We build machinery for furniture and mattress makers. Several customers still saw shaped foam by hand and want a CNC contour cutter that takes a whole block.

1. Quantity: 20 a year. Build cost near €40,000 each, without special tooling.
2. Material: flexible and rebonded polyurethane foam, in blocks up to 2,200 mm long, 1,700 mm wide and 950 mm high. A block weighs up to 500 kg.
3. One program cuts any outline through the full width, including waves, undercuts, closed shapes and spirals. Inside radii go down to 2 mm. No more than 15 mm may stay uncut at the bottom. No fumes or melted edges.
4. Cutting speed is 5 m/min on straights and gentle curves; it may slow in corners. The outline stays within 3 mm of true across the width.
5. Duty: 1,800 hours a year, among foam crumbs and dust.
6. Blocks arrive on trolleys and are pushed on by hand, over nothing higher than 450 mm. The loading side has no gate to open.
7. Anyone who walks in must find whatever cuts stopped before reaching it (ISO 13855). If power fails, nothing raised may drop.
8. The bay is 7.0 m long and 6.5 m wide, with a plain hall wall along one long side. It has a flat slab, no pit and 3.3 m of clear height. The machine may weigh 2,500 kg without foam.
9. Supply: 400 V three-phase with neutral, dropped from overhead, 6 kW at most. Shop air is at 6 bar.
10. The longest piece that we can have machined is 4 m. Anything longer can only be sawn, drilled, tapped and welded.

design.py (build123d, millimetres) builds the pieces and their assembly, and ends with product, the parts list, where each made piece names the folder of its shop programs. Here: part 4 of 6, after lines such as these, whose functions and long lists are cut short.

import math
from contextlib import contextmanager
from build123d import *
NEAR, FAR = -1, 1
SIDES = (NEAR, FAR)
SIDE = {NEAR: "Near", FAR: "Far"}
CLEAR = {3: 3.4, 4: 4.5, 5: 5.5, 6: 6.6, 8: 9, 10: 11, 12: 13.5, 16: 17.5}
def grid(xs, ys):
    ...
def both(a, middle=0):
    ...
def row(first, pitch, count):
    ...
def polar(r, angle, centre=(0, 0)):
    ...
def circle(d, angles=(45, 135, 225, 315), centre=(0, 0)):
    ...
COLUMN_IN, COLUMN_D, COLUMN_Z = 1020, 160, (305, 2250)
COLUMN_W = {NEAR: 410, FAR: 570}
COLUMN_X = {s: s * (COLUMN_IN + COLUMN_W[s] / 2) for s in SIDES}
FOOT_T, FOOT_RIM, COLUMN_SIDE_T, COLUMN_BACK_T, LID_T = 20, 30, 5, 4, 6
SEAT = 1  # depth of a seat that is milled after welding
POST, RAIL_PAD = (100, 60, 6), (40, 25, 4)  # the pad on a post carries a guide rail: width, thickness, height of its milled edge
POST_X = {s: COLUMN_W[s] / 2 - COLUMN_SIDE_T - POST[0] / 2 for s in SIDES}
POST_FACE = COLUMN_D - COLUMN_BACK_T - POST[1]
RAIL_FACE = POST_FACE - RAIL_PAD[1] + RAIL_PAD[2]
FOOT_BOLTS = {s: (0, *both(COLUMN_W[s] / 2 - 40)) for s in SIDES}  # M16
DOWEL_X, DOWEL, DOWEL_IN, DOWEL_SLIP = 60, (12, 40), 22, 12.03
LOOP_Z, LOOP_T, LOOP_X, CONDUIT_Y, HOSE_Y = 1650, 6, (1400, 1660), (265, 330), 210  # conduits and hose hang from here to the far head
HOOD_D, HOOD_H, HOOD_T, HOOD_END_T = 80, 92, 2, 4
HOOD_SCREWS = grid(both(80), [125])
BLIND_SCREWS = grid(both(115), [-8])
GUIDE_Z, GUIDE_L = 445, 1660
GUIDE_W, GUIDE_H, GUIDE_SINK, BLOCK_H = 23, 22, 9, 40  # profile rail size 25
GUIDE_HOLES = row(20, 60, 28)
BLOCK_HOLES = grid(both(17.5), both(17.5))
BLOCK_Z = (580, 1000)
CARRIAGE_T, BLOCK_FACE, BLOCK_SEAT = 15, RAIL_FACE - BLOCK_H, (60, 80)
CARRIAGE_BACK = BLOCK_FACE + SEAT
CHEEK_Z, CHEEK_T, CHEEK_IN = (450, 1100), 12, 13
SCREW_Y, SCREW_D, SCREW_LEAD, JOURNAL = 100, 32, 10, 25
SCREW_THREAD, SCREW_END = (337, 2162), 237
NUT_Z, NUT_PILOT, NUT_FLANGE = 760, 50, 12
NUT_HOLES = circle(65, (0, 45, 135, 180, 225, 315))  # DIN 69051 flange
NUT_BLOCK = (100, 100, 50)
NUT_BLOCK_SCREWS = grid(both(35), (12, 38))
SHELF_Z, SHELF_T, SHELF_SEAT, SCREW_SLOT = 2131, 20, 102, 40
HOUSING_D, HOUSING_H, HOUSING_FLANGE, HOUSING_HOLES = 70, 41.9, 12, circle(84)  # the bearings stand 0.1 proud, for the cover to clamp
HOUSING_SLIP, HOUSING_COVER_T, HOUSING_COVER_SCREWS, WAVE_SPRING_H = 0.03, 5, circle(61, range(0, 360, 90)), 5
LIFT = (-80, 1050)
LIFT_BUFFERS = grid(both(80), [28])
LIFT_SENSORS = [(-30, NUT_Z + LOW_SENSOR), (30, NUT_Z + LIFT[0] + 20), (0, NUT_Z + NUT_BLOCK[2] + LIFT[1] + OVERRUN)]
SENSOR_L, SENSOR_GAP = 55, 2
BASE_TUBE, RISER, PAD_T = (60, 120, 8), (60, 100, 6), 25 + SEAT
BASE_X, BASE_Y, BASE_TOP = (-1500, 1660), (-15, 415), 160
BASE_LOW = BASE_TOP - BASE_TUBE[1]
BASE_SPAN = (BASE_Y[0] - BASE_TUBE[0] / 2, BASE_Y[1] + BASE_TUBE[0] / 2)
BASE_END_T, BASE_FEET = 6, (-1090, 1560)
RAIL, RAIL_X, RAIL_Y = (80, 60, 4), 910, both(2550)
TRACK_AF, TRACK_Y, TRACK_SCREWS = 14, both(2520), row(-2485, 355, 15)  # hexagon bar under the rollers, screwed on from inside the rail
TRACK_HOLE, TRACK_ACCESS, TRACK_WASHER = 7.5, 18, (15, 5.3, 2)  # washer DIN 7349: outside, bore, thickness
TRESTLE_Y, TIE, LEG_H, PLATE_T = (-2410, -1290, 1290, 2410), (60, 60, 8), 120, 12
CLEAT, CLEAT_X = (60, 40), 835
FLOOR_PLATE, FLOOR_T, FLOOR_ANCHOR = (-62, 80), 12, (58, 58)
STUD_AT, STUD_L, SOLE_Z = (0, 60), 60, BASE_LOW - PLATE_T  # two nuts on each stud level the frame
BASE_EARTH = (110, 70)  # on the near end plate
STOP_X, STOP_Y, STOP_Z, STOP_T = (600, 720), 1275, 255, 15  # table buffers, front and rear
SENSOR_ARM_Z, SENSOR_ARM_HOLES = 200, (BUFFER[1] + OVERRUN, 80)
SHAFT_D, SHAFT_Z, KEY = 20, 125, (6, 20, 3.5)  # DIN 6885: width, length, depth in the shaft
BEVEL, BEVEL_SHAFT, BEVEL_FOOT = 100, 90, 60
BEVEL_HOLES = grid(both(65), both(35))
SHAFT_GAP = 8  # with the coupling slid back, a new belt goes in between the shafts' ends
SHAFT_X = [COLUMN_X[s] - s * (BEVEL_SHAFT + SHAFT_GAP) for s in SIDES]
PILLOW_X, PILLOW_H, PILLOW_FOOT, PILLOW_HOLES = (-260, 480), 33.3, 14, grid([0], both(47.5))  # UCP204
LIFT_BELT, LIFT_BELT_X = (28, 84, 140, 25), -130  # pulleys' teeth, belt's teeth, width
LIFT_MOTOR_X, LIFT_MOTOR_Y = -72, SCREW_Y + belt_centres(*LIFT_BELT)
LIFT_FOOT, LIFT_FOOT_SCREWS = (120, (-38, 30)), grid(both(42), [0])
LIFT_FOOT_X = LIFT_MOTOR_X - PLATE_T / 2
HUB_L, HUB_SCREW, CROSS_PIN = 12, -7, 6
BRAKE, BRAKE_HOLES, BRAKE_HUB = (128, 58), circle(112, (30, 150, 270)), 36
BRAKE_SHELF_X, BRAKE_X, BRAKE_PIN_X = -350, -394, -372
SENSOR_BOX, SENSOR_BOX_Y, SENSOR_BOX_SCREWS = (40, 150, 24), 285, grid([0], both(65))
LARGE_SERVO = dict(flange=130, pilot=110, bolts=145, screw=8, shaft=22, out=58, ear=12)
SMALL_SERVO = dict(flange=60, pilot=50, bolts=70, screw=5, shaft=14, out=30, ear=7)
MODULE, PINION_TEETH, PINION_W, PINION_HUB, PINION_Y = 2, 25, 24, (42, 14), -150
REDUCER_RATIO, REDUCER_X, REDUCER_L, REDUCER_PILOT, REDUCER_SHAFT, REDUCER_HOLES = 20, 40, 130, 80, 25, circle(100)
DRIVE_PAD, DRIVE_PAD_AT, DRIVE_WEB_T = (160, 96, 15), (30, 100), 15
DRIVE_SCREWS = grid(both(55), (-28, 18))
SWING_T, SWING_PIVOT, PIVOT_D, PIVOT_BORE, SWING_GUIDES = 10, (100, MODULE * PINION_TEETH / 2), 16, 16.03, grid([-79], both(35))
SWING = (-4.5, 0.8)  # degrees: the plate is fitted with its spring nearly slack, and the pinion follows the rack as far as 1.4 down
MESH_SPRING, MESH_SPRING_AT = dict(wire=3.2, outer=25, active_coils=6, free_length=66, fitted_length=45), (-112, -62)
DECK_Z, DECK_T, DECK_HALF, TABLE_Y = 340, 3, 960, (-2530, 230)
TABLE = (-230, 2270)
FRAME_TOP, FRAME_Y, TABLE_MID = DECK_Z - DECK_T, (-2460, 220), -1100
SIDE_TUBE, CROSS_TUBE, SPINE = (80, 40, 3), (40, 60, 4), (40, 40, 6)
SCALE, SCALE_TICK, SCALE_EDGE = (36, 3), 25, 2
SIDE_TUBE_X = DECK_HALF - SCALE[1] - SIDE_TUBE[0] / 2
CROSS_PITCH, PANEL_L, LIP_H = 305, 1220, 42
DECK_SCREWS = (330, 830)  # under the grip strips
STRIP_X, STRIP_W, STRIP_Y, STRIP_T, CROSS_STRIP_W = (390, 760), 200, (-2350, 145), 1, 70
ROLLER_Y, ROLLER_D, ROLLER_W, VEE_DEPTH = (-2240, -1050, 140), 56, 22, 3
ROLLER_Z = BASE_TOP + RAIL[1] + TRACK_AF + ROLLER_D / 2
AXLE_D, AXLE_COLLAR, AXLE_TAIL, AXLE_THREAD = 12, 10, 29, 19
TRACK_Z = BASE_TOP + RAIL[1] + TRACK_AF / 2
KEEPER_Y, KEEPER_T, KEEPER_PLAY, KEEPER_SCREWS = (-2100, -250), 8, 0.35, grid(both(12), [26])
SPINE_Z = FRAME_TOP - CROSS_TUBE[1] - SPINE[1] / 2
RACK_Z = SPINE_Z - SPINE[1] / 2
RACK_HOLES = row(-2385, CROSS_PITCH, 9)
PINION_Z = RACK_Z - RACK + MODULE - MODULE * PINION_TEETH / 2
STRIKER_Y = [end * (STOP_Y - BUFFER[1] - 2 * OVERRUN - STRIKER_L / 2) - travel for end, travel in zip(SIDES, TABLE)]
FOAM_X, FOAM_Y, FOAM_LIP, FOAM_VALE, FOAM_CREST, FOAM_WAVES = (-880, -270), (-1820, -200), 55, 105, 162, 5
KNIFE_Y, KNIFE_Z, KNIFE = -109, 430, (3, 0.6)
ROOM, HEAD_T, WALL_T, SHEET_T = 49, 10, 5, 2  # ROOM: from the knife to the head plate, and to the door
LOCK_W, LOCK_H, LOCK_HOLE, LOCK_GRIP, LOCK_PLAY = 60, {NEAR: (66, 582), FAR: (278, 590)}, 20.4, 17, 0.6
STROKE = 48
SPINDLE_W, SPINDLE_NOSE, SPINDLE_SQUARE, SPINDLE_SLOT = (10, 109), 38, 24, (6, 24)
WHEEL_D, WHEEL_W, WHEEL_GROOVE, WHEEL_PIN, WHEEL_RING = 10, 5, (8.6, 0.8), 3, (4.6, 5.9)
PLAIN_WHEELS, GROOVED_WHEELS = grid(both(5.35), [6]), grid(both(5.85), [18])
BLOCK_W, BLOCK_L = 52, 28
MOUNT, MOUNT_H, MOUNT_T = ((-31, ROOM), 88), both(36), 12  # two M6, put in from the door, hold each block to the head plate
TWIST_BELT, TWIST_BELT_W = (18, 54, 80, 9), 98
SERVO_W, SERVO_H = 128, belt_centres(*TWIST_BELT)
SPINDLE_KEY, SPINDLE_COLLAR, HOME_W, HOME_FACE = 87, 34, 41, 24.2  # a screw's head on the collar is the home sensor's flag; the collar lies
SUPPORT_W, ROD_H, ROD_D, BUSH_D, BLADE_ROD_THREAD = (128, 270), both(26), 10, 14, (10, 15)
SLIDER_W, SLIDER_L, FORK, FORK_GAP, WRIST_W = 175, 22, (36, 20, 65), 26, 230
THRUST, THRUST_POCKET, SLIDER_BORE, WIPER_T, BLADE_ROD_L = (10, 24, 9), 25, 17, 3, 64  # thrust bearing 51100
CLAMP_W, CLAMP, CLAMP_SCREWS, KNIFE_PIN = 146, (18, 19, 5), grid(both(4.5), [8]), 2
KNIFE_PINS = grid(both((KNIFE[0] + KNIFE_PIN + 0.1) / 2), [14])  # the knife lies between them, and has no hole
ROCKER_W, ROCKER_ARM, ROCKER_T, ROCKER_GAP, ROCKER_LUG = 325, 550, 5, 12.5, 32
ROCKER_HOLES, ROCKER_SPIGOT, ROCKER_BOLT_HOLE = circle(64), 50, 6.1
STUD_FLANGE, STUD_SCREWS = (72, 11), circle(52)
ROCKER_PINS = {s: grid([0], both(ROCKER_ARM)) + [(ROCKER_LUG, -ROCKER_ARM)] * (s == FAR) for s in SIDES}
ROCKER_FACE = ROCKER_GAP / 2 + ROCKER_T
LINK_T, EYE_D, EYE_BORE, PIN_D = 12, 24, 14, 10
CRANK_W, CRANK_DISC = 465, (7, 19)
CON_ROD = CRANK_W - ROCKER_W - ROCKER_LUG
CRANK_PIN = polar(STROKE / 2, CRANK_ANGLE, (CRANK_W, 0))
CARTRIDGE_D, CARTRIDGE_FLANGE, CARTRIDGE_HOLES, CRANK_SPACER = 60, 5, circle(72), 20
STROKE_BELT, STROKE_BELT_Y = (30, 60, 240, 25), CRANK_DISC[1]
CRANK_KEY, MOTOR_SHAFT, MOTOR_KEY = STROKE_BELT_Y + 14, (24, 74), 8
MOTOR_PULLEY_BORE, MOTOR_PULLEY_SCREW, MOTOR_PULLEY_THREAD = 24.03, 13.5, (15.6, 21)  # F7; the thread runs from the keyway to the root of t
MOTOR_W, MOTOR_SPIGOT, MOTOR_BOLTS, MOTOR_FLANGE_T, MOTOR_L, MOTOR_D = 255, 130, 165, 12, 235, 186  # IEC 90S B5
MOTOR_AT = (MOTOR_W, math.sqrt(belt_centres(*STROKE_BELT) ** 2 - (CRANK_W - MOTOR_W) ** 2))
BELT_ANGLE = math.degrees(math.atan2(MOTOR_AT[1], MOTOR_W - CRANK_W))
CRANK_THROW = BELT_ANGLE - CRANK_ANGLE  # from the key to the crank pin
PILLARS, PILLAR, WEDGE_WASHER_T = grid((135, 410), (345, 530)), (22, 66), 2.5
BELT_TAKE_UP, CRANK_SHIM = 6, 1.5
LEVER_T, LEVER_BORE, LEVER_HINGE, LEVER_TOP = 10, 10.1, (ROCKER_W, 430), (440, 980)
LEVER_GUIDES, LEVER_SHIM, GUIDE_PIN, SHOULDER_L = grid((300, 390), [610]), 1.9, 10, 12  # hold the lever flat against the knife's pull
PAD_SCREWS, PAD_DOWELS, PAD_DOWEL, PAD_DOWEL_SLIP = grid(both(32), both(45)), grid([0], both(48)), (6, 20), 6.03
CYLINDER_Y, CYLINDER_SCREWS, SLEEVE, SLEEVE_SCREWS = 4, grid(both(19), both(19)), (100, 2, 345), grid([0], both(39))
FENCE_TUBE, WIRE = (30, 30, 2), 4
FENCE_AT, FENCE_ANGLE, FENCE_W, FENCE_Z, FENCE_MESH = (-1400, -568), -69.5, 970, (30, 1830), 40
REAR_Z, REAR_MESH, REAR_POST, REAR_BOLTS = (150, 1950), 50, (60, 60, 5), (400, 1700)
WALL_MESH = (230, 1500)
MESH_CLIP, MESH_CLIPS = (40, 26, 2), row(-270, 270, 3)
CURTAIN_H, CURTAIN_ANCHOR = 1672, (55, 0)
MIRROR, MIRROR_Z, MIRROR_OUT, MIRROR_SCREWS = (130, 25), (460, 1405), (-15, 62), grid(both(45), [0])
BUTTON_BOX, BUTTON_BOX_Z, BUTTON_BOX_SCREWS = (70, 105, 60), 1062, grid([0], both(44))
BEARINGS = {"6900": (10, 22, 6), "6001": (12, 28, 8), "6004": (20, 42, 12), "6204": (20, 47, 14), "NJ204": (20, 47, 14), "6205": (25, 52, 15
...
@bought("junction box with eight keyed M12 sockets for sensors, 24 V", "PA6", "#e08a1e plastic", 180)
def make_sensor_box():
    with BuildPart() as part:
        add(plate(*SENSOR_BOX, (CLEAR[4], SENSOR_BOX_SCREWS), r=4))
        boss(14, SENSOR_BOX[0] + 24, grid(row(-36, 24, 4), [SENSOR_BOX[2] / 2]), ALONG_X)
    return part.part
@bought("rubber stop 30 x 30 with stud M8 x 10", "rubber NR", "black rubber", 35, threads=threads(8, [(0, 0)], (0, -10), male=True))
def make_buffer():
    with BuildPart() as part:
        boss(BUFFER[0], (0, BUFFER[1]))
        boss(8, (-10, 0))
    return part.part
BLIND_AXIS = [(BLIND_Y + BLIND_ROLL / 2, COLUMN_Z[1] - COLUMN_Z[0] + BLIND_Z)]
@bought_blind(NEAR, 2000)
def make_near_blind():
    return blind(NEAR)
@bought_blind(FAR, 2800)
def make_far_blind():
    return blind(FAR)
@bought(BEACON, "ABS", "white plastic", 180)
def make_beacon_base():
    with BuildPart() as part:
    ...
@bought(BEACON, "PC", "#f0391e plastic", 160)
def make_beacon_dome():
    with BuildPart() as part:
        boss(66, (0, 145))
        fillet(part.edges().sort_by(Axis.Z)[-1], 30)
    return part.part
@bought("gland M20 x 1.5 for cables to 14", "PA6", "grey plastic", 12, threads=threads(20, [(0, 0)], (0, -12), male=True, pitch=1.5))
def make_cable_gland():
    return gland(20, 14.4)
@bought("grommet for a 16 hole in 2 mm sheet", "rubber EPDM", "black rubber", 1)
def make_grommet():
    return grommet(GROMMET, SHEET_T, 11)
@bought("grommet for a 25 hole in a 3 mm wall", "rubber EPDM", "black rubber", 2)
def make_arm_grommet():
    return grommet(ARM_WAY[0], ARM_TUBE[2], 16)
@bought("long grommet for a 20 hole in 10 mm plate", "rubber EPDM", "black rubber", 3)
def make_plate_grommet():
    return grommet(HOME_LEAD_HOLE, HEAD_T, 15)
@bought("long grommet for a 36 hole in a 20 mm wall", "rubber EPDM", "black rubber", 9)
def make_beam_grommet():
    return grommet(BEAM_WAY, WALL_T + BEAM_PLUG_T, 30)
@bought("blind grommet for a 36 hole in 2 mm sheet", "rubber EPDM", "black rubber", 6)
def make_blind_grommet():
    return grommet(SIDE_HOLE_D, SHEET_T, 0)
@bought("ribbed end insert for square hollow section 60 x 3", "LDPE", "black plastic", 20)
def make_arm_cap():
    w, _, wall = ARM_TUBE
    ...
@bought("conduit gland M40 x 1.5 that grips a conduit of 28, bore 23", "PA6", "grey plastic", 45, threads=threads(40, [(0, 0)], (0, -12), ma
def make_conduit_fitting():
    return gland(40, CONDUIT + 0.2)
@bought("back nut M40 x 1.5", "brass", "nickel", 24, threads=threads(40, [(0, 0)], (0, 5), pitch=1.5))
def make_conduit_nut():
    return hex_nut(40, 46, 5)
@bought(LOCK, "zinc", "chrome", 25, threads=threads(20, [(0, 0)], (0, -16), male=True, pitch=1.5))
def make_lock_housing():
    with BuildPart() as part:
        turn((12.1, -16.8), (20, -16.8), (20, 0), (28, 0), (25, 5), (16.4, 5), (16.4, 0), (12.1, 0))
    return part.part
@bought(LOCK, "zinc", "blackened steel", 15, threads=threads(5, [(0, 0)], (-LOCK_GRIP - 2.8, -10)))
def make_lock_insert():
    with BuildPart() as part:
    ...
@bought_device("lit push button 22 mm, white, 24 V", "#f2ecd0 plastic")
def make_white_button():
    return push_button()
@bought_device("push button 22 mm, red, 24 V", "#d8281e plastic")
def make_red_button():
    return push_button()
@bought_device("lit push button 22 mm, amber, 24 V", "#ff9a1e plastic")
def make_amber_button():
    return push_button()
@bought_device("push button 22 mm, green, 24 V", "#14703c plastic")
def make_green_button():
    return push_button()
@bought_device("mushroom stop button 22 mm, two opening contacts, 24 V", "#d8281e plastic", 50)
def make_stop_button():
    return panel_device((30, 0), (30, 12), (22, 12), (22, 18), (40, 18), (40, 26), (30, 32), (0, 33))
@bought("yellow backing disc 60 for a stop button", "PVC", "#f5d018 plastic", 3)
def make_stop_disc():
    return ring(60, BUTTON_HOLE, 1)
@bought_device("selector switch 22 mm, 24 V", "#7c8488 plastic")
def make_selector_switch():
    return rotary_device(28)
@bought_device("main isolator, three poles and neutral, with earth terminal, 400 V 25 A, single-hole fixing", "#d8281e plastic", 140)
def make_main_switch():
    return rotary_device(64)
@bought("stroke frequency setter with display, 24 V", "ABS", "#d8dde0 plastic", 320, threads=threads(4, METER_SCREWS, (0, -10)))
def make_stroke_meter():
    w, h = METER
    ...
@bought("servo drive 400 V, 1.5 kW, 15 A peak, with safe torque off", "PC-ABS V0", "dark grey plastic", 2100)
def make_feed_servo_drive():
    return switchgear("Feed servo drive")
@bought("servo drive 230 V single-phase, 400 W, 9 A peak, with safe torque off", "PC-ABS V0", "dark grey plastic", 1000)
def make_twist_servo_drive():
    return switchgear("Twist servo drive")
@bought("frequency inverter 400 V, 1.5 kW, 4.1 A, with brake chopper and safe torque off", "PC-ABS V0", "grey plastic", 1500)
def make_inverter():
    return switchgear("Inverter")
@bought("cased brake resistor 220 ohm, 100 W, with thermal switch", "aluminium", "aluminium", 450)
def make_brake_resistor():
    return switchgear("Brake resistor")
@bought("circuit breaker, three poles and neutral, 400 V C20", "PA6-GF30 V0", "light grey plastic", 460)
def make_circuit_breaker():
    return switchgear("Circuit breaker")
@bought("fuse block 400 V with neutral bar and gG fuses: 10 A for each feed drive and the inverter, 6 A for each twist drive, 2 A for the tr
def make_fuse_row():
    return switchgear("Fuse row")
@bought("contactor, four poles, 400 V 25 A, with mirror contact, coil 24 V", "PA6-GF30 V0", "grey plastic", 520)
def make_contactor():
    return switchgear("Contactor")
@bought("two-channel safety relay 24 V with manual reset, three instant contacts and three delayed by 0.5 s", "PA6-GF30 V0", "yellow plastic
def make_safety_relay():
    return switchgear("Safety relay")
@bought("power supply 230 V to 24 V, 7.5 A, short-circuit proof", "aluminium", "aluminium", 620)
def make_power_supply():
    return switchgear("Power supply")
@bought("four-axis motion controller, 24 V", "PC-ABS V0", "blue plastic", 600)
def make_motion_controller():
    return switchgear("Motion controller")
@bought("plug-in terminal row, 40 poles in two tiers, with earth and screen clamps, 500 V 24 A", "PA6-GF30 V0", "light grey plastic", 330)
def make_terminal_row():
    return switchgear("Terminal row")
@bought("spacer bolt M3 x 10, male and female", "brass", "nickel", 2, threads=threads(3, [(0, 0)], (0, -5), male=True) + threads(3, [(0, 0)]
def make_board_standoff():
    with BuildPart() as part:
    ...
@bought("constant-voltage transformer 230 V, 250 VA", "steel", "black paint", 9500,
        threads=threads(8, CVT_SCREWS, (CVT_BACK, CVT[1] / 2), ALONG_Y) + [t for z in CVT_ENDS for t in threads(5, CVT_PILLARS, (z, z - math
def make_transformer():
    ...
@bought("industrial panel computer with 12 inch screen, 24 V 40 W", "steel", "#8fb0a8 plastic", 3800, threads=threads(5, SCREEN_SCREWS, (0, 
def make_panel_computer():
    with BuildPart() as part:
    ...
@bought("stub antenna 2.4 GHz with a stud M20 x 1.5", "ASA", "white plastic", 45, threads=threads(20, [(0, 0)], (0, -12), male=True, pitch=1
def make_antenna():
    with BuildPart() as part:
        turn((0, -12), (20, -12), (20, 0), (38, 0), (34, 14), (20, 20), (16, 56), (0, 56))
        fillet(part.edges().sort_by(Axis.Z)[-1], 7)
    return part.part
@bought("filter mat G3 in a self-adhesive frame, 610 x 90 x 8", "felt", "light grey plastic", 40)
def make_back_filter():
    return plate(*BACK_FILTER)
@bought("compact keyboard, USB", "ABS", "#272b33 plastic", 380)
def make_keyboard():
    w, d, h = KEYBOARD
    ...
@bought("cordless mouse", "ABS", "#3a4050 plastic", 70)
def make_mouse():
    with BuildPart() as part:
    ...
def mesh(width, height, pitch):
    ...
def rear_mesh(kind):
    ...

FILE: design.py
@bought("welded wire mesh 40 x 40 x 4, cut 930 x 1760", S235, YELLOW, 8300)
def make_fence_mesh():
    return mesh(FENCE_W - 40, FENCE_Z[1] - FENCE_Z[0] - 40, FENCE_MESH)


@bought("welded wire mesh 50 x 50 x 4, cut 350 x 1760", S235, BLACK, 2600)
def make_narrow_mesh():
    return rear_mesh("Narrow")


@bought("welded wire mesh 50 x 50 x 4, cut 735 x 1760", S235, BLACK, 5400)
def make_middle_mesh():
    return rear_mesh("Middle")


@bought("welded wire mesh 50 x 50 x 4, cut 980 x 1760", S235, BLACK, 7100)
def make_wide_mesh():
    return rear_mesh("Wide")


@bought("welded wire mesh 50 x 50 x 4, cut 230 x 1500", S235, BLACK, 1600)
def make_wall_mesh():
    return mesh(*WALL_MESH, REAR_MESH)


@bought("mesh clip 40 x 26 for wire 4", S235, "zinc steel", 28)
def make_mesh_clip():
    """Its heel stands on the rail, and its lip lies over the mesh's edge wire."""
    w, h, t = MESH_CLIP
    with BuildPart() as part:
        block(w, h, (WIRE, WIRE + t))
        block(w, (-4, 6), (0, WIRE))
        holes(CLEAR[4])
    return part.part


CURTAIN = "safety light curtain in a floor column, 24 V"


@bought(CURTAIN, "steel", YELLOW, 350)
def make_curtain_foot():
    return plate((-22.5, 75), 60, FLOOR_T, (CLEAR[12], [CURTAIN_ANCHOR]))


@bought(CURTAIN, "aluminium", BLACK, 5200)
def make_light_curtain():
    with BuildPart() as part:
        with BuildSketch(Plane.XY.offset(FLOOR_T)):
            rectangle(45, 50, 5)
        extrude(amount=CURTAIN_H - FLOOR_T)
        block(20, (-25, -24), (MIRROR_Z[0] + 20, MIRROR_Z[1] - 20), CUT)  # optical window
    return part.part


MIRROR_UNIT, MIRROR_L = "corner mirror for a light curtain, 130 x 945", MIRROR_Z[1] - MIRROR_Z[0]


@bought(MIRROR_UNIT, "aluminium", BLACK, 1400, threads=threads(6, MIRROR_SCREWS, (0, 12)) + threads(6, MIRROR_SCREWS, (MIRROR_L, MIRROR_L - 12)))
def make_mirror_frame():
    with BuildPart() as part:
        block(*MIRROR, (0, MIRROR_L))
        block(MIRROR[0] - 28, MIRROR[1], (15, MIRROR_L - 15), CUT)
        for z in (0, MIRROR_L):
            holes(6, MIRROR_SCREWS, both(12, z))
    return part.part


@bought(MIRROR_UNIT, "aluminium", "aluminium", 2200)
def make_mirror():
    return plate(MIRROR[0] - 28, MIRROR[1] - 4, MIRROR_L - 30)


STATION = "control station with two green push buttons, 24 V"


@bought(STATION, "PC", "#dfe5e2 plastic", 190)
def make_button_box():
    w, h, depth = BUTTON_BOX
    with BuildPart() as part:
        with BuildSketch():
            rectangle(w, h, 5)
        extrude(amount=depth)
        boss(24, (h / 2, h / 2 + 20), [(0, depth / 2)], FACING)  # gland
        holes(CLEAR[4], BUTTON_BOX_SCREWS)
        holes(9, BUTTON_BOX_SCREWS, (4, depth))
        holes(6, grid(both(w / 2 - 7), both(h / 2 - 7)), (depth - 3, depth))  # lid screws
    return part.part


@bought(STATION, "PA6", "#14602f plastic", 25)
def make_station_button():
    with BuildPart() as part:
        turn((0, 0), (29, 0), (28, 10), (23, 10), (22, 14), (0, 14))
    return part.part


# ======== Putting it together: each step notes a copy's place, its body, its joins and the way it comes in

PLACES, BODIES, JOINS, ORDER, MOUNTED = {}, {"base": []}, [], [], []
JOINTS, LOOPS, COUPLES, DRIVES, SPRINGS, STOPS, BENDS = [], [], [], [], [], [], []
NOW = {"frame": Location(), "body": "base", "steps": ORDER}
X, Y, Z, FLIP = Vector(1, 0, 0), Vector(0, 1, 0), Vector(0, 0, 1), Rot(180, 0, 0)


def aim(at, z, x):
    return Plane(at, x_dir=x, z_dir=z).location


def side(x=0, y=0, z=0):
    return aim((x, y, z), X, Y)


def front(x=0, y=0, z=0):
    return aim((x, y, z), -Y, X)


def point(x=0, y=0, z=0):
    return [round(v, 4) for v in (NOW["frame"] * Pos(x, y, z)).position]


def heading(v):
    return [round(a, 5) for a in (NOW["frame"] * Pos(v)).position - NOW["frame"].position]


def coming(by):
    if isinstance(by, list):
        return {"path": [heading(move) for move in by]}
    return {"in_place": by} if isinstance(by, str) else {"from": heading(by.normalized()), "travel": by.length}


@contextmanager
def within(frame=Location(), body=None):
    before = dict(NOW)
    NOW.update(frame=NOW["frame"] * frame, body=body or NOW["body"])
    yield
    NOW.update(before)


@contextmanager
def group(name, by, frame=Location(), body=None):
    """What is built aside, and then brought in as one."""
    steps = []
    with within(frame, body):
        NOW["steps"] = steps
        yield
        way = coming(by)
    NOW["steps"].extend([{"group": name, "steps": steps}, {"put": ["@" + name], **way}])


def place(piece, at, body=None):
    PLACES.setdefault(piece, []).append(NOW["frame"] * at)
    name = f"{piece}-{len(PLACES[piece])}"
    BODIES.setdefault(body or NOW["body"], []).append(name)
    return name


def join(how, one, *others):
    JOINS.extend([one, other, how] for other in others)


def put(piece, *places, by=Z * 80, body=None, **joins):
    """One step: copies of a piece; joins: weld=, press= and so on name the copies that each is joined to."""
    names = [place(piece, at, body) for at in places or [Location()]]
    NOW["steps"].append({"put": names, **coming(by)})
    for how, others in joins.items():
        for name in names:
            join(how, name, *([others] if isinstance(others, str) else others))
    return names if len(names) > 1 else names[0]


def put_unit(*parts, by=Z * 80):
    """One step: the parts (piece, place, body) of a bought unit."""
    names = [place(*part) for part in parts]
    NOW["steps"].append({"put": names, **coming(by)})
    return names

def standard(name, order_as, **more):
    PIECES[name] = {"bought": order_as, **more}
    return name


def screws(d, length, points, z, frame=Location(), below=False, button=False, washer=False, by=None):
    """Screws whose heads bear at height z of the frame, from above or from below."""
    kind, norm = ("Button screw", "ISO7380") if button else ("Cap screw", "ISO4762")
    piece = standard(f"{kind} M{d}x{length}", f"{norm} M{d}x{length}")
    with within(frame):
        if washer:
            put(standard(f"Washer M{d}", f"ISO7089 M{d}"), *[Pos(x, y, z) for x, y in points], by=Z * length)
            z += WASHERS[d][1]
        put(piece, *[Pos(x, y, z) * (FLIP if below else Location()) for x, y in points], by=by or Z * (length + 2) * (-1 if below else 1))


def pin(d, length):
    return standard(f"Pin {d}x{length}", f"hardened dowel pin ISO 8734 {d} x {length}", material="bearing steel 100Cr6", finish="ground steel")


def circlip(d, z, **more):
    piece = standard(f"Circlip {d}", f"shaft circlip DIN 471 {d} x {CIRCLIPS[d][1]}", material="spring steel", finish="blackened steel")
    put(piece, Pos(0, 0, z), **more)


def bearing_rings(size):
    kinds = {"7205": "sealed angular contact ball bearing 7205 B-2RS", "NJ204": "greased cylindrical roller bearing NJ204 E"}
    play = " C3" if size in ("6001", "6004", "6204", "NJ204") else ""  # these are pressed on both rings
    name = kinds.get(size, f"sealed ball bearing {size}-2RS") + play + ", {} x {} x {}".format(*BEARINGS[size])
    return [standard(f"{which} ring {size}", name, material="bearing steel", finish="bright steel") for which in ("Inner", "Outer")]


def bearings(size, zs, inner, outer, by=Z * 60):
    """Bearings on the z axis, one a step; gives their inner and their outer rings."""
    rings = bearing_rings(size)
    return list(zip(*[put_unit((rings[0], Pos(0, 0, z), inner), (rings[1], Pos(0, 0, z), outer), by=by) for z in zs]))


def keyed_pulley(piece, at, bore, key, by, screw=(5, 6), screw_z=HUB_SCREW, **joins):
    name, (d, length) = put(piece, at, by=by, **joins), screw
    with within(at):
        put(standard(f"Set screw M{d}x{length}", f"ISO4026 M{d}x{length}"), side(bore / 2 + 0.4 * key + 0.1 + length, 0, screw_z), by=X * 10)
    return name


def anchors(plate_name, frame, points):
    MOUNTED.append(plate_name)
    for x, y in points:
        MOUNTED.append(put("Floor anchor", frame * Pos(x, y, FLOOR_T), by=Z * 10))


def joint(name, on, axis, at=(0, 0, 0), kind="hinge", moves=None, **more):
    JOINTS.append({"name": name, "type": kind, "on": on, "moves": moves or name, "at": point(*at), "axis": heading(axis), **more})


def loop(a, b, axis, at, **more):
    LOOPS.append({"between": [a, b], "at": point(*at), "axis": heading(axis), **more})


def couple(follows, drive, *between, **more):
    COUPLES.append({"follows": follows, "drive": drive, "between": list(between), **more})


def levelling_foot(name, frame):
    with within(frame):
        with group(name, -Z * 50):
            foot = put("Floor plate")
            put("Levelling stud", Pos(*STUD_AT, STUD_L))
            put("Levelling nut", Pos(*STUD_AT, SOLE_Z) * FLIP)
        put("Levelling nut", Pos(*STUD_AT, BASE_LOW), by=[Z * 25, X * 60])
    return foot, frame


def fit_base():
    soles = {y: [Pos(x, y) * Rot(0, 0, turned) for x in BASE_FEET] for y, turned in zip(BASE_Y, (180, 0))}
    with group("base frame", Z * 100):
        tubes = [put(f"{which} base tube", Pos(0, y, BASE_TOP - BASE_TUBE[1] / 2)) for which, y in zip(("Front", "Rear"), BASE_Y)]
        put("Gearbox shelf", *[Pos(COLUMN_X[s], 0, SHAFT_Z - BEVEL_FOOT - PLATE_T) for s in SIDES], by=Z * 150, weld=tubes)
        put("Pillow shelf", *[Pos(x, 0, SHAFT_Z - PILLOW_H - PLATE_T) for x in (*PILLOW_X, BRAKE_SHELF_X)], by=Z * 150, weld=tubes)
        put("Drive pad", front(DRIVE_PAD_AT[0], BASE_SPAN[0], DRIVE_PAD_AT[1]), by=-Y * 30, weld=tubes[0])
        for y, under in zip(BASE_Y, tubes):
            put("Sole plate", *[at * Pos(0, 0, SOLE_Z) for at in soles[y]], by=-Z * 20, weld=under)
            for s in SIDES:
                riser = put(f"{SIDE[s]} riser", Pos(COLUMN_X[s], y, BASE_TOP + RISER[1] / 2), weld=under)
                put(f"{SIDE[s]} column pad", Pos(COLUMN_X[s], y, BASE_TOP + RISER[1]), weld=riser)
        end = put("Base end plate", side(BASE_X[0] - BASE_END_T), by=-X * 30, weld=tubes)
        put("Base end plate", side(BASE_X[1]), by=X * 30, weld=tubes)
        put("Earth stud", side(BASE_X[0] - BASE_END_T, *BASE_EARTH) * FLIP, by=-X * 30, weld=end)
        feet = [levelling_foot(f"base foot {k + 1}", at) for k, at in enumerate(sum(soles.values(), []))]
    for k, y in enumerate(TRESTLE_Y):
        soles = {s: Pos(s * RAIL_X, y) * Rot(0, 0, 90 * s) for s in SIDES}
        with group(f"trestle {k + 1}", Z * 300):
            tie = put("Rail tie", Pos(0, y, BASE_TOP - TIE[1] / 2))
            for s in SIDES:
                leg = put("Rail leg", Pos(s * RAIL_X, y, BASE_TOP - LEG_H), by=X * s * 30, weld=tie)
                put("Sole plate", soles[s] * Pos(0, 0, SOLE_Z), by=-Z * 20, weld=leg)
            if k in (1, 2):
                fit_table_stops(tie, Rot(0, 0, 180 * (k - 1)) * Pos(0, -STOP_Y, 0), STOP_X[k - 1], SENSOR_ARM_HOLES[: 3 - k])
            feet += [levelling_foot(f"{SIDE[s]} foot {k + 1}", soles[s]) for s in SIDES]
    for foot, at in feet:
        anchors(foot, at, [FLOOR_ANCHOR])


def fit_rails():
    tracks = {}
    for s in SIDES:
        with group(f"{SIDE[s]} floor rail", Z * 200):
            rail = put("Floor rail", Pos(s * RAIL_X, 0, BASE_TOP + RAIL[1] / 2))
            put("Rail cleat", *[Pos(s * CLEAT_X, y, BASE_TOP) * Rot(0, 0, 90 - 90 * s) for y in TRESTLE_Y + BASE_Y], by=-X * s * 30, weld=rail)
            tracks[s] = put("Track", Pos(s * RAIL_X, 0, TRACK_Z) * Rot(0, 0, 90))
            # the track is held against a straightedge, and tightened from the middle outward
            places, seat = grid([s * RAIL_X], TRACK_SCREWS), BASE_TOP + RAIL[1] - RAIL[2] - TRACK_WASHER[2]
            put("Track washer", *[Pos(*p, seat) for p in places], by=-Z * 80)
            screws(5, 12, places, seat, below=True, by=-Z * 80)
        screws(8, 20, grid([s * CLEAT_X], TRESTLE_Y + BASE_Y), BASE_TOP + PLATE_T)
    return tracks


def fit_table_stops(tie, frame, out, switches):
    with within(frame):
        posts = put("Buffer post", *[front(x, 0, STOP_Z) for x in both(out)], weld=tie)
        put("Sensor arm", Pos(out, 0, SENSOR_ARM_Z), by=Y * 50, weld=posts[1])
        put("Buffer", *[aim((x, 0, STOP_Z), Y, X) for x in both(out)], by=Y * 120)
        put("Sensor", *[Pos(out, y, RACK_Z - SENSOR_GAP - SENSOR_L) for y in switches], by=-Z * 60)
        put("Sensor nut", *[Pos(out, y, SENSOR_ARM_Z + 6) for y in switches])


def fit_shaft_brake(shaft):
    """The bridge turns the cross shaft back with 4 N m; this brake holds it whatever becomes of the belt."""
    face = aim((BRAKE_X, 0, 0), -X, -Y)
    with group("shaft brake", -X * 850, body="base"):
        bracket = put("Brake plate", side(BRAKE_X))
        put("Brake foot", Pos(BRAKE_SHELF_X, 0, -PILLOW_H), by=X * 30, weld=bracket)
        _, rotor = put_unit(("Shaft brake", face), ("Shaft brake rotor", face, "cross shaft"), by=-X * 50)
        screws(6, 70, BRAKE_HOLES, BRAKE[1], face)
    put(pin(CROSS_PIN, BRAKE_HUB), side(BRAKE_PIN_X) * side(-BRAKE_HUB / 2), by=Y * 100, press=[shaft, rotor])


def fit_lift_drive():
    gears, boxes = {}, {NEAR: ("Reversed gearbox", "Reversed input gear", "Reversed output gear"), FAR: ("Bevel gearbox", "Bevel gear", "Bevel gear")}
    with within(Pos(0, SCREW_Y, SHAFT_Z)):
        with group("cross shaft", Z * 300, body="cross shaft"):
            shaft = put("Cross shaft", side(SHAFT_X[0]))
            large = put("Cross shaft pulley", side(LIFT_BELT_X), by=-X * 1100)
            put(pin(CROSS_PIN, 36), side(LIFT_BELT_X) * side(-18, 0, HUB_SCREW), by=Y * 80, press=[shaft, large])
            band = put("Lift belt", side(LIFT_BELT_X + 1), by=X * 1400, body="base")
            for s, x in zip(SIDES, PILLOW_X):
                put_unit(("Pillow block", Pos(x, 0, 0), "base"), ("Pillow ring", side(x)), by=X * s * 1000)
                put("Set screw M5x6", side(x) * side(SHAFT_D / 2 + 6, 0, 14), by=Y * 30)
                if s == NEAR:
                    fit_shaft_brake(shaft)
                coupling = put("Clamp coupling", side(COLUMN_X[s] - s * (BEVEL_SHAFT + SHAFT_GAP / 2)), by=X * s * 50, clamp=shaft)
                box, screw = Pos(COLUMN_X[s], 0, 0) * Rot(0, 0, 90 + 90 * s), f"{SIDE[s]} screw".lower()
                _, *gears[s] = put_unit(*zip(boxes[s], (box, box * side(), box), ("base", "cross shaft", screw)), by=X * s * 50)
                join("clamp", coupling, gears[s][0])
        for s, x in zip(SIDES, PILLOW_X):
            screws(10, 25, shifted(PILLOW_HOLES, (x, 0)), PILLOW_FOOT - PILLOW_H)
            screws(10, 20, shifted(BEVEL_HOLES, (COLUMN_X[s], 0)), -BEVEL / 2)
        screws(10, 25, shifted(PILLOW_HOLES, (BRAKE_SHELF_X, 0)), PLATE_T - PILLOW_H)
        between = (BEVEL_SHAFT + SCREW_END - SHAFT_Z) / 2
        couplings = {s: put("Screw coupling", Pos(COLUMN_X[s], 0, between), by=Z * 120, body=f"{SIDE[s]} screw".lower(), clamp=gears[s][1]) for s in SIDES}
        joint("cross shaft", "base", X)
    with within(Pos(PILLOW_X[1], SENSOR_BOX_Y, SHAFT_Z - PILLOW_H)):
        put("Sensor box", by=Z * 150)
        screws(4, 35, SENSOR_BOX_SCREWS, SENSOR_BOX[2])
    face, foot = aim((LIFT_MOTOR_X, LIFT_MOTOR_Y, SHAFT_Z), -X, -Y), Pos(LIFT_FOOT_X, BASE_Y[1], BASE_TOP)
    with group("lift motor", [X * 40, Z * 250]):
        bracket = put("Lift motor plate", side(LIFT_MOTOR_X - PLATE_T, LIFT_MOTOR_Y, SHAFT_Z))
        put("Lift motor foot", foot, by=Y * 80, weld=bracket)
        with group("lift servo", -Z * 70, face, "lift rotor"):
            motor = put_unit(("Lift servo", Location(), "base"), ("Lift servo rotor", Location()))
            small = keyed_pulley("Lift motor pulley", Pos(0, 0, LARGE_SERVO["out"] - LIFT_BELT[3] - 2), LARGE_SERVO["shaft"], 6, Z * 60)
        screws(8, 25, circle(LARGE_SERVO["bolts"]), -LARGE_SERVO["ear"], face, below=True)
    screws(8, 22, LIFT_FOOT_SCREWS, PLATE_T, foot, washer=True)
    joint("lift", "base", Z, (0, KNIFE_Y, KNIFE_Z), "slide", "bridge", range=list(LIFT))
    joint("lift rotor", "base", X, face.position)
    couple("cross shaft", "far screw", *gears[FAR], ratio=1, unit=True)
    couple("lift rotor", "cross shaft", small, large, belt=band)
    # 7.2 N m x 3 on screws of 10 lead, at 80 %; 2000 rpm; the drive's current limit keeps the peak to what the belt bears
    DRIVES.append({"joint": "lift", "by": motor, "rated": 10800, "peak": 20000, "speed": 111, "brake": True})
    return couplings


def fit_table_drive():
    """A spring holds the pinion in the rack, so the mesh follows the table's sag and bow; over 1650 N of feed it backs onto its stop."""
    foot, face = front(DRIVE_PAD_AT[0], BASE_SPAN[0] - DRIVE_PAD[2], DRIVE_PAD_AT[1]), aim((REDUCER_X, PINION_Y, PINION_Z), -X, Z)
    web_at, seat = side(REDUCER_X, PINION_Y, PINION_Z), Pos(REDUCER_X - SWING_T / 2, PINION_Y + MESH_SPRING_AT[0], PINION_Z + MESH_SPRING_AT[1])
    with group("table drive", -Y * 100):
        bracket = put("Drive bracket foot", foot)
        web = put("Drive bracket web", web_at, by=-Y * 80, weld=bracket)
        put("Spring seat", seat * Pos(0, 0, -PLATE_T), by=-Y * 30, weld=web)
        screws(10, 16, [(0, 0)], 0, seat)  # its head centres the spring
        spring = put("Mesh spring", seat)
        with within(web_at):
            swing = put("Swing plate", Pos(0, 0, -SWING_T), by=[Y * 25, -Z * 40], body="table drive")
            for kind, places in (("Pivot", [SWING_PIVOT]), ("Lever", SWING_GUIDES)):
                put(f"{kind} shim", *[Pos(*p, -SHOULDER_L) for p in places], by=-Z * 30)
                guides = put(f"{kind} screw", *[Pos(*p) * FLIP for p in places], by=-Z * 40)
            joint("mesh", "base", Z, (*SWING_PIVOT, 0), moves="table drive", range=[0, SWING[1]])
        with within(face, "table drive"):
            _, output, sun = put_unit(("Reducer", Location()), ("Reducer output", Location(), "pinion"), ("Reducer input", Location(), "table rotor"), by=-Z * 160)
            screws(10, 25, REDUCER_HOLES, SWING_T)
            hub = REDUCER_X - PINION_W / 2
            pinion = put("Pinion", Pos(0, 0, hub + PINION_W) * FLIP, body="pinion")
            flange = Pos(0, 0, -REDUCER_L)
            motor = put_unit(("Table servo", flange * Rot(0, 0, 180)), ("Table servo rotor", flange, "table rotor"), by=-Z * 80)
            screws(8, 25, circle(LARGE_SERVO["bolts"]), -LARGE_SERVO["ear"], flange, below=True)
            put(standard("Set screw M6x6", "ISO4026 M6x6"), side(REDUCER_SHAFT / 2 + 9.3, 0, hub - PINION_HUB[1] / 2), by=X * 60, body="pinion")
    screws(10, 25, DRIVE_SCREWS, PLATE_T, foot)
    with within(seat):
        SPRINGS.append({"copy": spring, "from": ["base", point()], "to": ["table drive", point(z=MESH_SPRING["fitted_length"])]})
    STOPS.append({"joint": "mesh", "at": SWING[1], "between": [swing, guides[1]]})
    joint("pinion", "table drive", X, face.position)
    joint("table rotor", "table drive", X, face.position)
    couple("table rotor", "pinion", sun, output, ratio=REDUCER_RATIO, unit=True)
    # 4.8 N m x 20 on a pitch radius of 25, at 90 %; 1270 rpm; the drive's current limit keeps the peak to what the teeth bear
    DRIVES.append({"joint": "table", "by": motor, "rated": 3400, "peak": 5000, "speed": 167})
    return pinion


def fit_table(tracks, pinion):
    joint("table", "base", Y, (0, TABLE_MID, DECK_Z), "slide", range=list(TABLE))
    panels = [Pos(0, y, FRAME_TOP) * Rot(0, 0, turned) for y in both(PANEL_L / 2, TABLE_MID) for turned in (0, 180)]
    across = [Pos(0, y, FRAME_TOP - CROSS_TUBE[1] / 2) for y in (FRAME_Y[0] + 20, *row(TABLE_MID - PANEL_L, CROSS_PITCH, 9), FRAME_Y[1] - 20)]
    seat = RAIL_X - BEARINGS["6001"][2] - AXLE_COLLAR
    for y in reversed(KEEPER_Y):
        put("Track keeper", *[front(x, y, TRACK_Z) for x in both(RAIL_X)], by=Y * (TRACK_Y[0] - 20 - y), body="table")
    with group("table", Z * 200, body="table"):
        edges = put("Table side tube", *[Pos(x, 0, FRAME_TOP - SIDE_TUBE[1] / 2) for x in both(SIDE_TUBE_X)])
        cross = put("Table cross tube", across[0], *across[1::2], across[-1], weld=edges)
        bearers = put("Deck bearer", *across[2:-1:2], weld=edges)
        put("Table spine", Pos(0, 0, SPINE_Z), by=-Z * 30, weld=cross + bearers)
        for out, y, under in zip(STOP_X, STRIKER_Y, (bearers[2], cross[3])):
            put("Striker", *[Pos(x, y, RACK_Z) for x in both(out)], by=-Z * 50, weld=under)
        for s, edge in zip(SIDES, edges):
            put("Roller bracket", *[aim((s * seat, y, ROLLER_Z), -X * s, -Y * s) for y in ROLLER_Y], by=-Z * 70, weld=edge)
            put("Keeper bracket", *[front(s * RAIL_X, y + KEEPER_T, TRACK_Z) for y in KEEPER_Y], by=-Z * 70, weld=edge)
        for name, y, out in (("Front apron", TABLE_Y[0], -1), ("Rear apron", TABLE_Y[1], 1)):
            apron = put(name, Pos(0, y, FRAME_TOP), weld=edges)
            put("Apron lip", aim((0, y, FRAME_TOP), -Y * out, X * out), by=Y * out * 30, weld=apron)
        rack = put("Rack", Pos(0, 0, RACK_Z), by=-Z * 30)
        screws(6, 14, grid([0], RACK_HOLES), RACK_Z + SPINE[2])
        for s, (k, y) in grid(SIDES, list(enumerate(ROLLER_Y))):
            name, frame = f"{SIDE[s]} roller {k + 1}".lower(), aim((s * seat, y, ROLLER_Z), X * s, Y)
            with group(name, Z * 80, frame):
                roller = put("Vee roller" if s == NEAR else "Flat roller", Pos(0, 0, RAIL_X - seat), body=name)
                inner, outer = bearings("6001", row(AXLE_COLLAR, 8, 2), "table", name)
                axle = put("Roller axle", by=-Z * 40, press=inner)
                join("press", roller, *outer)
                circlip(AXLE_D, AXLE_COLLAR + 16, snap=axle)
                joint(name, "table", Z * s)
            put("Axle nut", frame * Pos(0, 0, -PLATE_T) * FLIP, by=-X * s * 20)
            couple(name, "table", roller, tracks[s], friction=True)
        for panel in panels:
            put("Deck panel", panel)
        put("Deck screw", *[panel * Pos(x, y, DECK_T) for panel in panels for x, y in grid(DECK_SCREWS, both(CROSS_PITCH))], by=Z * 12)
        strips = {s: put("Grip strip", *[Pos(s * x, 0, DECK_Z) * Rot(0, 0, 90) for x in STRIP_X], glue=f"Deck panel-{k}") for s, k in zip(SIDES, (2, 1))}
        for s, k in zip(SIDES, (2, 1)):
            put("Cross strip", Pos(s * sum(STRIP_X) / 2, STRIP_Y[0], DECK_Z), glue=f"Deck panel-{k}")
        put("Table scale", aim((SCALE[1] - DECK_HALF, FRAME_Y[1], FRAME_TOP - SIDE_TUBE[1]), -X, -Y), by=-X * 20, glue=edges[0])
    for s, y in grid(SIDES, KEEPER_Y):
        with within(front(s * RAIL_X, y, TRACK_Z), "table"):
            put(standard("Washer M6", "ISO7089 M6"), *[Pos(*p, KEEPER_T) for p in KEEPER_SCREWS], by=Z * 22)
            put("Keeper screw", *[Pos(*p) for p in KEEPER_SCREWS], by=Z * 22)
    put("Foam block", Pos(FOAM_X[0], FOAM_Y[0], DECK_Z + STRIP_T), body="table", rests=strips[NEAR])
    couple("pinion", "table", pinion, rack, ratio=-360 / (math.pi * MODULE * PINION_TEETH))


def fit_column(s, coupling):
    which, screw, w, foot_z = SIDE[s], f"{SIDE[s]} screw".lower(), COLUMN_W[s], COLUMN_Z[0] - FOOT_T
    for k, (dowel, y) in enumerate(zip((pin(*DOWEL), "Diamond pin"), BASE_Y)):
        put(dowel, Pos(DOWEL_X, y, foot_z + SEAT - DOWEL_IN), press=f"{which} column pad-{k + 1}")
    with group(f"{which} column", Z * 150):
        foot = put(f"{which} column foot", Pos(0, 0, foot_z))
        posts = put("Column post", *[Pos(x, POST_FACE + POST[1] / 2, COLUMN_Z[0]) for x in both(POST_X[s])], weld=foot)
        for x, post in zip(both(POST_X[s]), posts):
            put("Rail pad", front(x, POST_FACE, GUIDE_Z), by=-Y * 140, weld=post)
        shelf = put(f"{which} screw shelf", Pos(0, SCREW_Y, SHELF_Z), by=-Y * 120, weld=posts)
        put(f"{which} column lid", Pos(0, 0, COLUMN_Z[1] - LID_T), weld=posts)
        back = put(f"{which} column back", aim((0, COLUMN_D - COLUMN_BACK_T, COLUMN_Z[0]), Y, Z), by=Y * 320, weld=[*posts, shelf])
        if s == FAR:
            put("Conduit bracket", Pos(-COLUMN_X[s], 0, LOOP_Z), by=Y * 200, weld=back)
        for end, post in zip(SIDES, posts):
            put("Column side", aim((end * (w - COLUMN_SIDE_T) / 2 + COLUMN_SIDE_T / 2, 0, COLUMN_Z[0]), -X, Z), by=X * end * 50, weld=post)
        for x in both(POST_X[s]):
            put("Guide rail", front(x, RAIL_FACE, GUIDE_Z), by=-Y * 140)
            screws(6, 25, grid([0], GUIDE_HOLES), GUIDE_H - GUIDE_SINK, front(x, RAIL_FACE, GUIDE_Z))
            for z in reversed(BLOCK_Z):
                put("Guide block", front(x, RAIL_FACE, z), by=[Z * (GUIDE_Z - 50 - z), -Y * 140], body="bridge")
        with within(Pos(0, SCREW_Y, 0)):
            put("Screw bearing housing", Pos(0, 0, COLUMN_Z[0]), by=-Y * 220)
            put("Wave washer", Pos(0, 0, COLUMN_Z[0] + HOUSING_FLANGE), by=[Z * 60, -Y * 220])
            screws(8, 25, HOUSING_HOLES, COLUMN_Z[0] + HOUSING_FLANGE, by=[Z * 60, -Y * 220])
            with group(screw, [Z * 140, -Y * 220]):
                spindle, nut = put_unit(("Ball screw", Pos(0, 0, SCREW_THREAD[0]), screw), ("Ball nut", Pos(0, 0, NUT_Z), "bridge"))
                with within(Pos(0, 0, NUT_Z), "bridge"):
                    put("Nut block", by=Z * 1500)
                    screws(8, 30, NUT_HOLES, -NUT_FLANGE, below=True)
                steady, _ = bearings("6205", [SCREW_THREAD[0] - 15], screw, "base", -Z * 140)
                with group(f"{which} thrust bearing", Z * 80):
                    put("Screw bearing housing", Pos(0, 0, SHELF_Z + SHELF_T - SEAT))
                    bearings("7205", row(SCREW_THREAD[1], 15, 2), screw, "base")
                    put("Bearing cover", Pos(0, 0, SCREW_THREAD[1] + 30))
                    screws(4, 12, HOUSING_COVER_SCREWS, SCREW_THREAD[1] + 30 + HOUSING_COVER_T)
                join("press", spindle, *steady)
                join("clamp", coupling, spindle)
                put("Screw lock nut", Pos(0, 0, SCREW_THREAD[1] + 30), body=screw)
            screws(8, 25, HOUSING_HOLES, SHELF_Z + SHELF_T - SEAT + HOUSING_FLANGE)
            joint(screw, "base", Z, (0, 0, SCREW_THREAD[1]))
            couple(screw, "lift", spindle, nut, ratio=-360 / SCREW_LEAD, unit=True)
        put("Buffer", *[Pos(x, y, COLUMN_Z[0]) for x, y in LIFT_BUFFERS], by=[Z * 12, -Y * 100])
        put("Buffer", *[Pos(x, y, COLUMN_Z[1] - LID_T) * FLIP for x, y in LIFT_BUFFERS], by=[-Z * 12, -Y * 100])
        with within(front(0, CARRIAGE_BACK), "bridge"):
            with group(f"{which} carriage", Z * 100):
                carriage = put(f"{which} carriage plate")
                put("Carriage cheek", *[aim((x - CHEEK_T / 2, 0, CARRIAGE_BACK - KNIFE_Y - ROOM - HEAD_T), X, -Z) for x in both(w / 2 - CHEEK_IN)], weld=carriage)
            screws(6, 20, [p for at in grid(both(POST_X[s]), BLOCK_Z) for p in shifted(BLOCK_HOLES, at)], CARRIAGE_T)
            screws(8, 30, shifted(NUT_BLOCK_SCREWS, (0, NUT_Z)), CARRIAGE_T)
        if s == FAR:
            for fitting, nut, ys in (("Conduit fitting", "Conduit nut", CONDUIT_Y), ("Cable gland", "Back nut", [HOSE_Y])):
                put(fitting, *[Pos(x - COLUMN_X[s], y, LOOP_Z + LOOP_T) for x, y in grid(LOOP_X, ys)], by=Z * 700)
                put(nut, *[Pos(x - COLUMN_X[s], y, LOOP_Z) * FLIP for x, y in grid(LOOP_X, ys)], by=[-Z * 20, Y * 300])
            put("Sensor", *[aim((x, BLOCK_FACE + NUT_BLOCK[1] + SENSOR_GAP, z), Y, X) for x, z in LIFT_SENSORS], by=Y * 320)
            put("Sensor nut", *[aim((x, COLUMN_D, z), Y, X) for x, z in LIFT_SENSORS], by=Y * 320)
    with group(f"{which} hood", Z * 30, Pos(0, 0, COLUMN_Z[1])):
        cap = put(f"{which} hood")
        put("Hood end", side(w / 2), by=X * 20, weld=cap)
        put("Hood end", side(-w / 2 - HOOD_END_T), by=-X * 20, weld=cap)
    screws(5, 8, HOOD_SCREWS, COLUMN_Z[1] + HOOD_T, button=True)
    put(f"{which} blind", Pos(0, 0, COLUMN_Z[0]), by=-Y * 150)
    screws(16, 40, grid(FOOT_BOLTS[s], BASE_Y), COLUMN_Z[0])
    screws(5, 12, BLIND_SCREWS, COLUMN_Z[0] + 3, button=True)
    for end in SIDES:
        screws(5, 12, BLIND_AXIS, end * (w / 2 + HOOD_END_T), side(0, 0, COLUMN_Z[0]), below=end < 0, button=True)


def fit_lock(name, door, at, turning):
    """Its tongue points along +x."""
    with within(at):
        _, insert = put_unit(("Lock housing", Location()), ("Lock insert", Location(), name), by=Z * 30)
        put("Back nut", Pos(0, 0, -SHEET_T) * FLIP, by=-Z * 30)
        with within(body=name):
            put("Lock tongue", Pos(0, 0, -LOCK_GRIP - 3), by=-Z * 20)
            screws(5, 8, [(0, 0)], -LOCK_GRIP - 3, below=True, button=True)
        joint(name, door, Z * turning, range=[0, 90])


def fit_twist(s):
    """Guide spindle, belt and servo; x points outward and y toward the head plate."""
    which = SIDE[s].lower()
    guide, rotor, axis = f"{which} guide", f"{which} twist rotor", aim((0, 0, 0), X, Z * s)
    with group(guide, -Y * 120):
        housing = put("Spindle block", side(BLOCK_W))
        with within(axis, guide):
            inner, outer = bearings("6004", row(BLOCK_W + BLOCK_L - 24, 12, 2), guide, "bridge")
            with group(f"{which} spindle", -Z * 70, Pos(0, 0, SPINDLE_W[0])):
                spindle = put("Guide spindle", press=inner)
                for wheel, places, frame in (("Grooved wheel", GROOVED_WHEELS, front()), ("Plain wheel", PLAIN_WHEELS, side())):
                    put(wheel, *[frame * Pos(*p) for p in places], by=-Z * 30)
                    with within(frame):
                        put(pin(WHEEL_PIN, SPINDLE_SQUARE), *[Pos(*p, -SPINDLE_SQUARE / 2) for p in places], by=Z * 35, press=spindle)
                screws(6, 8, [(0, HOME_W - SPINDLE_W[0])], SPINDLE_COLLAR / 2, side())
            join("press", housing, *outer)
            circlip(SHAFT_D, BLOCK_W + BLOCK_L, snap=spindle)
            put("Key", Pos(0, 0, SPINDLE_W[0] + SPINDLE_KEY), by=X * 40)
            large = keyed_pulley("Spindle pulley", Pos(0, 0, TWIST_BELT_W), SHAFT_D, 6, Z * 40)
    screws(6, 90, BLOCK_SCREWS, -MOUNT[0][0], front())
    band = put("Twist belt", axis * Pos(0, 0, TWIST_BELT_W + 1), by=[X * 20, -Y * 120])
    face = aim((SERVO_W, 0, s * SERVO_H), -X, -Y * s)
    with group(f"{which} twist motor", [X * 20, -Y * 120]):
        with within(face):
            motor = put_unit(("Twist servo", Location()), ("Twist servo rotor", Rot(0, 0, 90), rotor))
            with within(Rot(0, 0, 90), rotor):
                small = keyed_pulley("Twist motor pulley", Pos(0, 0, SMALL_SERVO["out"] - TWIST_BELT[3] - 2), SMALL_SERVO["shaft"], 5, Z * 40)
        put("Servo bracket", side(SERVO_W - MOUNT_T, 0, s * SERVO_H), by=-X * 40)
        screws(5, 16, circle(SMALL_SERVO["bolts"]), -SMALL_SERVO["ear"], face, below=True)
    screws(6, 90, [(w, s * h) for w, h in SERVO_SCREWS], -MOUNT[0][0], front(), washer=True)
    put("Home sensor", aim((HOME_W, HOME_FACE, 0), Y, X), by=Y * 50)
    put("Sensor nut", aim((HOME_W, ROOM + HEAD_T, 0), Y, X), by=Y * 30)
    name = "twist" if s == FAR else "near twist"
    joint(name, "bridge", X * s, (BLOCK_W, 0, 0), moves=guide)
    joint(rotor, "bridge", X * s, face.position)
    couple(rotor, name, small, large, belt=band)
    DRIVES.append({"joint": name, "by": motor, "rated": 3.6, "peak": 10, "speed": 720})  # 1.27 N m x 3


def needle_link(piece, body, at, length, pins_on, by=Z * 120):
    """A rod in the plane z = 0 with a needle bearing in each eye."""
    with group(body + " eyes", by, at * Pos(0, 0, -LINK_T / 2), body):
        rod = put(piece)
        for x, other in zip((0, length), pins_on):
            cup, _ = put_unit(("Needle cup", Pos(x, 0, 0)), ("Needle cage", Pos(x, 0, 0), other), by=Z * 20)
            join("press", cup, rod)


def fit_rocker(s, head_plate_name):
    """In a frame whose z points toward the door, with the rocker's pivot on +y."""
    which, pivot = SIDE[s].lower(), Pos(s * ROCKER_W, ROCKER_ARM, 0)
    body = f"{which} rocker"
    with within(Pos(0, 0, -ROOM)):
        if s == NEAR:
            put(pin(*PAD_DOWEL), *[pivot * Pos(*p, -HEAD_T) for p in PAD_DOWELS], by=Z * 120, press=head_plate_name)
        with group(f"{which} pivot", Z * 120):
            carrier = put("Tension lever") if s == FAR else put("Stud pad", pivot)
            if s == FAR:
                put("Lever lug", aim((LEVER_TOP[0] - LEVER_T / 2, LEVER_TOP[1], ROOM - CYLINDER_Y), X, -Z), weld=carrier)
            stud = put("Rocker stud", pivot * Pos(0, 0, LEVER_T))
            screws(8, 20, STUD_SCREWS, LEVER_T + STUD_FLANGE[1], pivot)
        if s == FAR:
            put("Lever shim", *[Pos(*p, LEVER_T) for p in (LEVER_HINGE, *LEVER_GUIDES)], by=Z * 120)
            put("Lever screw", *[Pos(*p) for p in (LEVER_HINGE, *LEVER_GUIDES)], by=Z * 120)
        else:
            screws(8, 20, PAD_SCREWS, LEVER_T, pivot)
    with group(body, Z * 80, pivot, body):
        hub = put("Rocker hub")
        inner, outer = bearings("6004", row(ROCKER_FACE - 24, 12, 2), "bridge", body)
        put(f"{SIDE[s]} rocker plate", Pos(0, 0, -ROCKER_FACE), by=-Z * 20)
        screws(5, 10, ROCKER_HOLES, -ROCKER_FACE, below=True, button=True)
        put("Rocker bolt", *[Pos(*p, -ROCKER_FACE) * FLIP for p in ROCKER_PINS[s]], by=-Z * 35)
        put("Race sleeve", *[Pos(*p, -ROCKER_GAP / 2) for p in ROCKER_PINS[s]], by=Z * 35)
    join("press", hub, *outer)
    join("press", stud, *inner)
    with within(pivot):
        circlip(SHAFT_D, ROCKER_FACE, snap=stud)

def fit_slide(s):
    which = SIDE[s].lower()
    body, push = f"{which} slider", f"{which} push rod"
    with group(f"{which} slide", -Y * 120):
        with within(side(), body):
            slider = put("Slider", Pos(0, 0, SLIDER_W))
            put("Slider bush", *[Pos(0, h, SLIDER_W + WIPER_T) for h in ROD_H], by=-Z * 30, press=slider)
            put("Rod wiper", *[Pos(0, h, SLIDER_W) for h in ROD_H], by=-Z * 30, press=slider)
            put("Rod wiper", *[Pos(0, h, SLIDER_W + SLIDER_L) * FLIP for h in ROD_H], by=Z * 50, press=slider)
            _, outer = bearings("6900", [SLIDER_W], "knife", body, -Z * 30)
            join("press", slider, *outer)
            # the knife's pull goes from the nuts through the thrust bearing; the radial bearing only centres the rod
            thrust = Pos(0, 0, SLIDER_W + SLIDER_L - THRUST[2])
            put_unit(("Thrust housing washer", thrust), ("Thrust shaft washer", thrust, "knife"), by=Z * 70)
            rod = put("Blade rod", Pos(0, 0, CLAMP_W), by=-Z * 50, body="knife")
            put(pin(KNIFE_PIN, 10), *[side(-4, y, CLAMP_W + z) for y, z in KNIFE_PINS], by=-X * 20, body="knife", press=rod)
            for z in row(SLIDER_W + SLIDER_L, 5, 2):
                put("Blade rod nut", Pos(0, 0, z), body="knife")
        with within(front()):
            needle_link("Push rod", push, Pos(WRIST_W, 0, 0), ROCKER_W - WRIST_W, (body, f"{which} rocker"), X * 40)
        put(pin(PIN_D, FORK[0]), front(WRIST_W, FORK[0] / 2), by=-Y * 50, body=body, press=slider)
        rods = put("Guide rod", *[side(SUPPORT_W[0], 0, h) for h in ROD_H], by=-X * 160)
        for w, way in zip(SUPPORT_W, (-X * 30, X * 80)):
            put("Slide support", side(w), by=way, press=rods)
    screws(6, 90, SUPPORT_SCREWS, -MOUNT[0][0], front())
    joint(f"{which} rocker", "bridge", Y, (ROCKER_W, 0, s * ROCKER_ARM))
    joint(push, f"{which} rocker", Y, (ROCKER_W, 0, 0))
    joint(body, "bridge", X * s, (SLIDER_W, 0, 0), "slide", range=list(both(STROKE / 2 + 1)))
    loop(push, body, Y, (WRIST_W, 0, 0))
    loop("knife", body, X, (SLIDER_W, 0, 0))


def fit_stroke_drive():
    """Crank, belt and connecting rod of the far head, in a frame whose z points toward the door."""
    toward = Vector(polar(1, BELT_ANGLE))
    width = BEARINGS["6204"][2]
    seats = row(ROOM, width + CRANK_SPACER, 2)
    # The roller bearing comes apart, and each ring is pressed onto its own seat. The race slides into the rollers
    # as the crank is pressed into the ball bearing, whose inner ring stands on a sleeve through the cartridge's open end.
    race, rollers = bearing_rings("NJ204")
    with within(aim((CRANK_W, 0, 0), -Z, X)):
        with group("crank bearings", Z * 30):
            cartridge = put("Crank cartridge", Pos(0, 0, ROOM))
            inner, outer = bearings("6204", seats[1:], "crank", "bridge", -Z * 60)
            put("Crank spacer", Pos(0, 0, ROOM + width), by=-Z * 50)
            put(rollers, Pos(0, 0, seats[0]), by=-Z * 30, press=cartridge)
            join("press", cartridge, *outer)
        screws(5, 12, CARTRIDGE_HOLES, ROOM + HEAD_T + CARTRIDGE_FLANGE)
    with within(aim((CRANK_W, 0, 0), -Z, toward), "crank"):
        with group("crank", -Z * 170):
            shaft = put("Crankshaft", press=inner)
            put(pin(PIN_D, 24), Pos(*polar(STROKE / 2, CRANK_THROW), -LINK_T / 2), by=-Z * 30, press=shaft)
            put("Key", Pos(0, 0, CRANK_KEY), by=X * 50)
            band = put("Stroke belt", Pos(0, 0, STROKE_BELT_Y + 1), by=Z * 100, body="bridge")
            large = put("Crank pulley", Pos(0, 0, STROKE_BELT_Y + STROKE_BELT[3] + 2) * FLIP, by=Z * 100, press=shaft)
            put("Crank shim", Pos(0, 0, ROOM - CRANK_SHIM))
            put(race, Pos(0, 0, seats[0]), press=shaft)
        circlip(SHAFT_D, seats[1] + width, snap=shaft)
    lean = math.degrees(math.asin(CRANK_PIN[1] / CON_ROD))
    needle_link("Connecting rod", "connecting rod", Pos(ROCKER_W + ROCKER_LUG, 0, 0) * Rot(0, 0, lean), CON_ROD, ("far rocker", "crank"))
    joint("stroke", "bridge", Z, (CRANK_W, 0, 0), moves="crank")
    joint("connecting rod", "crank", Z, (*CRANK_PIN, 0))
    loop("connecting rod", "far rocker", Z, (ROCKER_W + ROCKER_LUG, 0, 0))
    return large, band, toward


def fit_stroke_motor(large, band, toward):
    face = PILLAR[1] + HEAD_T - ROOM
    put("Motor plate", Pos(0, 0, face - HEAD_T))
    screws(8, 25, PILLARS, face, washer=True)
    with group("stroke motor", -Z * 110, aim((*MOTOR_AT, face), -Z, X)):
        with within(aim((0, 0, 0), Z, Vector(toward.X, -toward.Y, 0)), "stroke rotor"):
            motor = put_unit(("Stroke motor", aim((0, 0, 0), Z, toward), "bridge"), ("Stroke motor rotor", Location()))
            # anaerobic retaining compound, medium strength and good to 150 C, fills the degreased seat, so that the key doesn't hammer
            small = keyed_pulley("Stroke motor pulley", Pos(0, 0, face + STROKE_BELT_Y), MOTOR_SHAFT[0], MOTOR_KEY, Z * 50,
                                 screw=(4, 5), screw_z=MOTOR_PULLEY_SCREW, glue=motor[1])
    for x, y in circle(MOTOR_BOLTS):
        for piece, z in (("Wedge washer", 0), ("Motor bolt", WEDGE_WASHER_T)):
            put(piece, Pos(*MOTOR_AT) * Pos(x, y, face + MOTOR_FLANGE_T + z), by=[Z * 26, Vector(x, y), Z * 250])
    joint("stroke rotor", "bridge", Z, (*MOTOR_AT, 0))
    couple("stroke rotor", "stroke", small, large, belt=band)
    # 5 N m x 2; 1425 turns of the crank are 2850 strokes a minute
    DRIVES.append({"joint": "stroke", "by": motor, "rated": 9.5, "peak": 20, "speed": 8550})
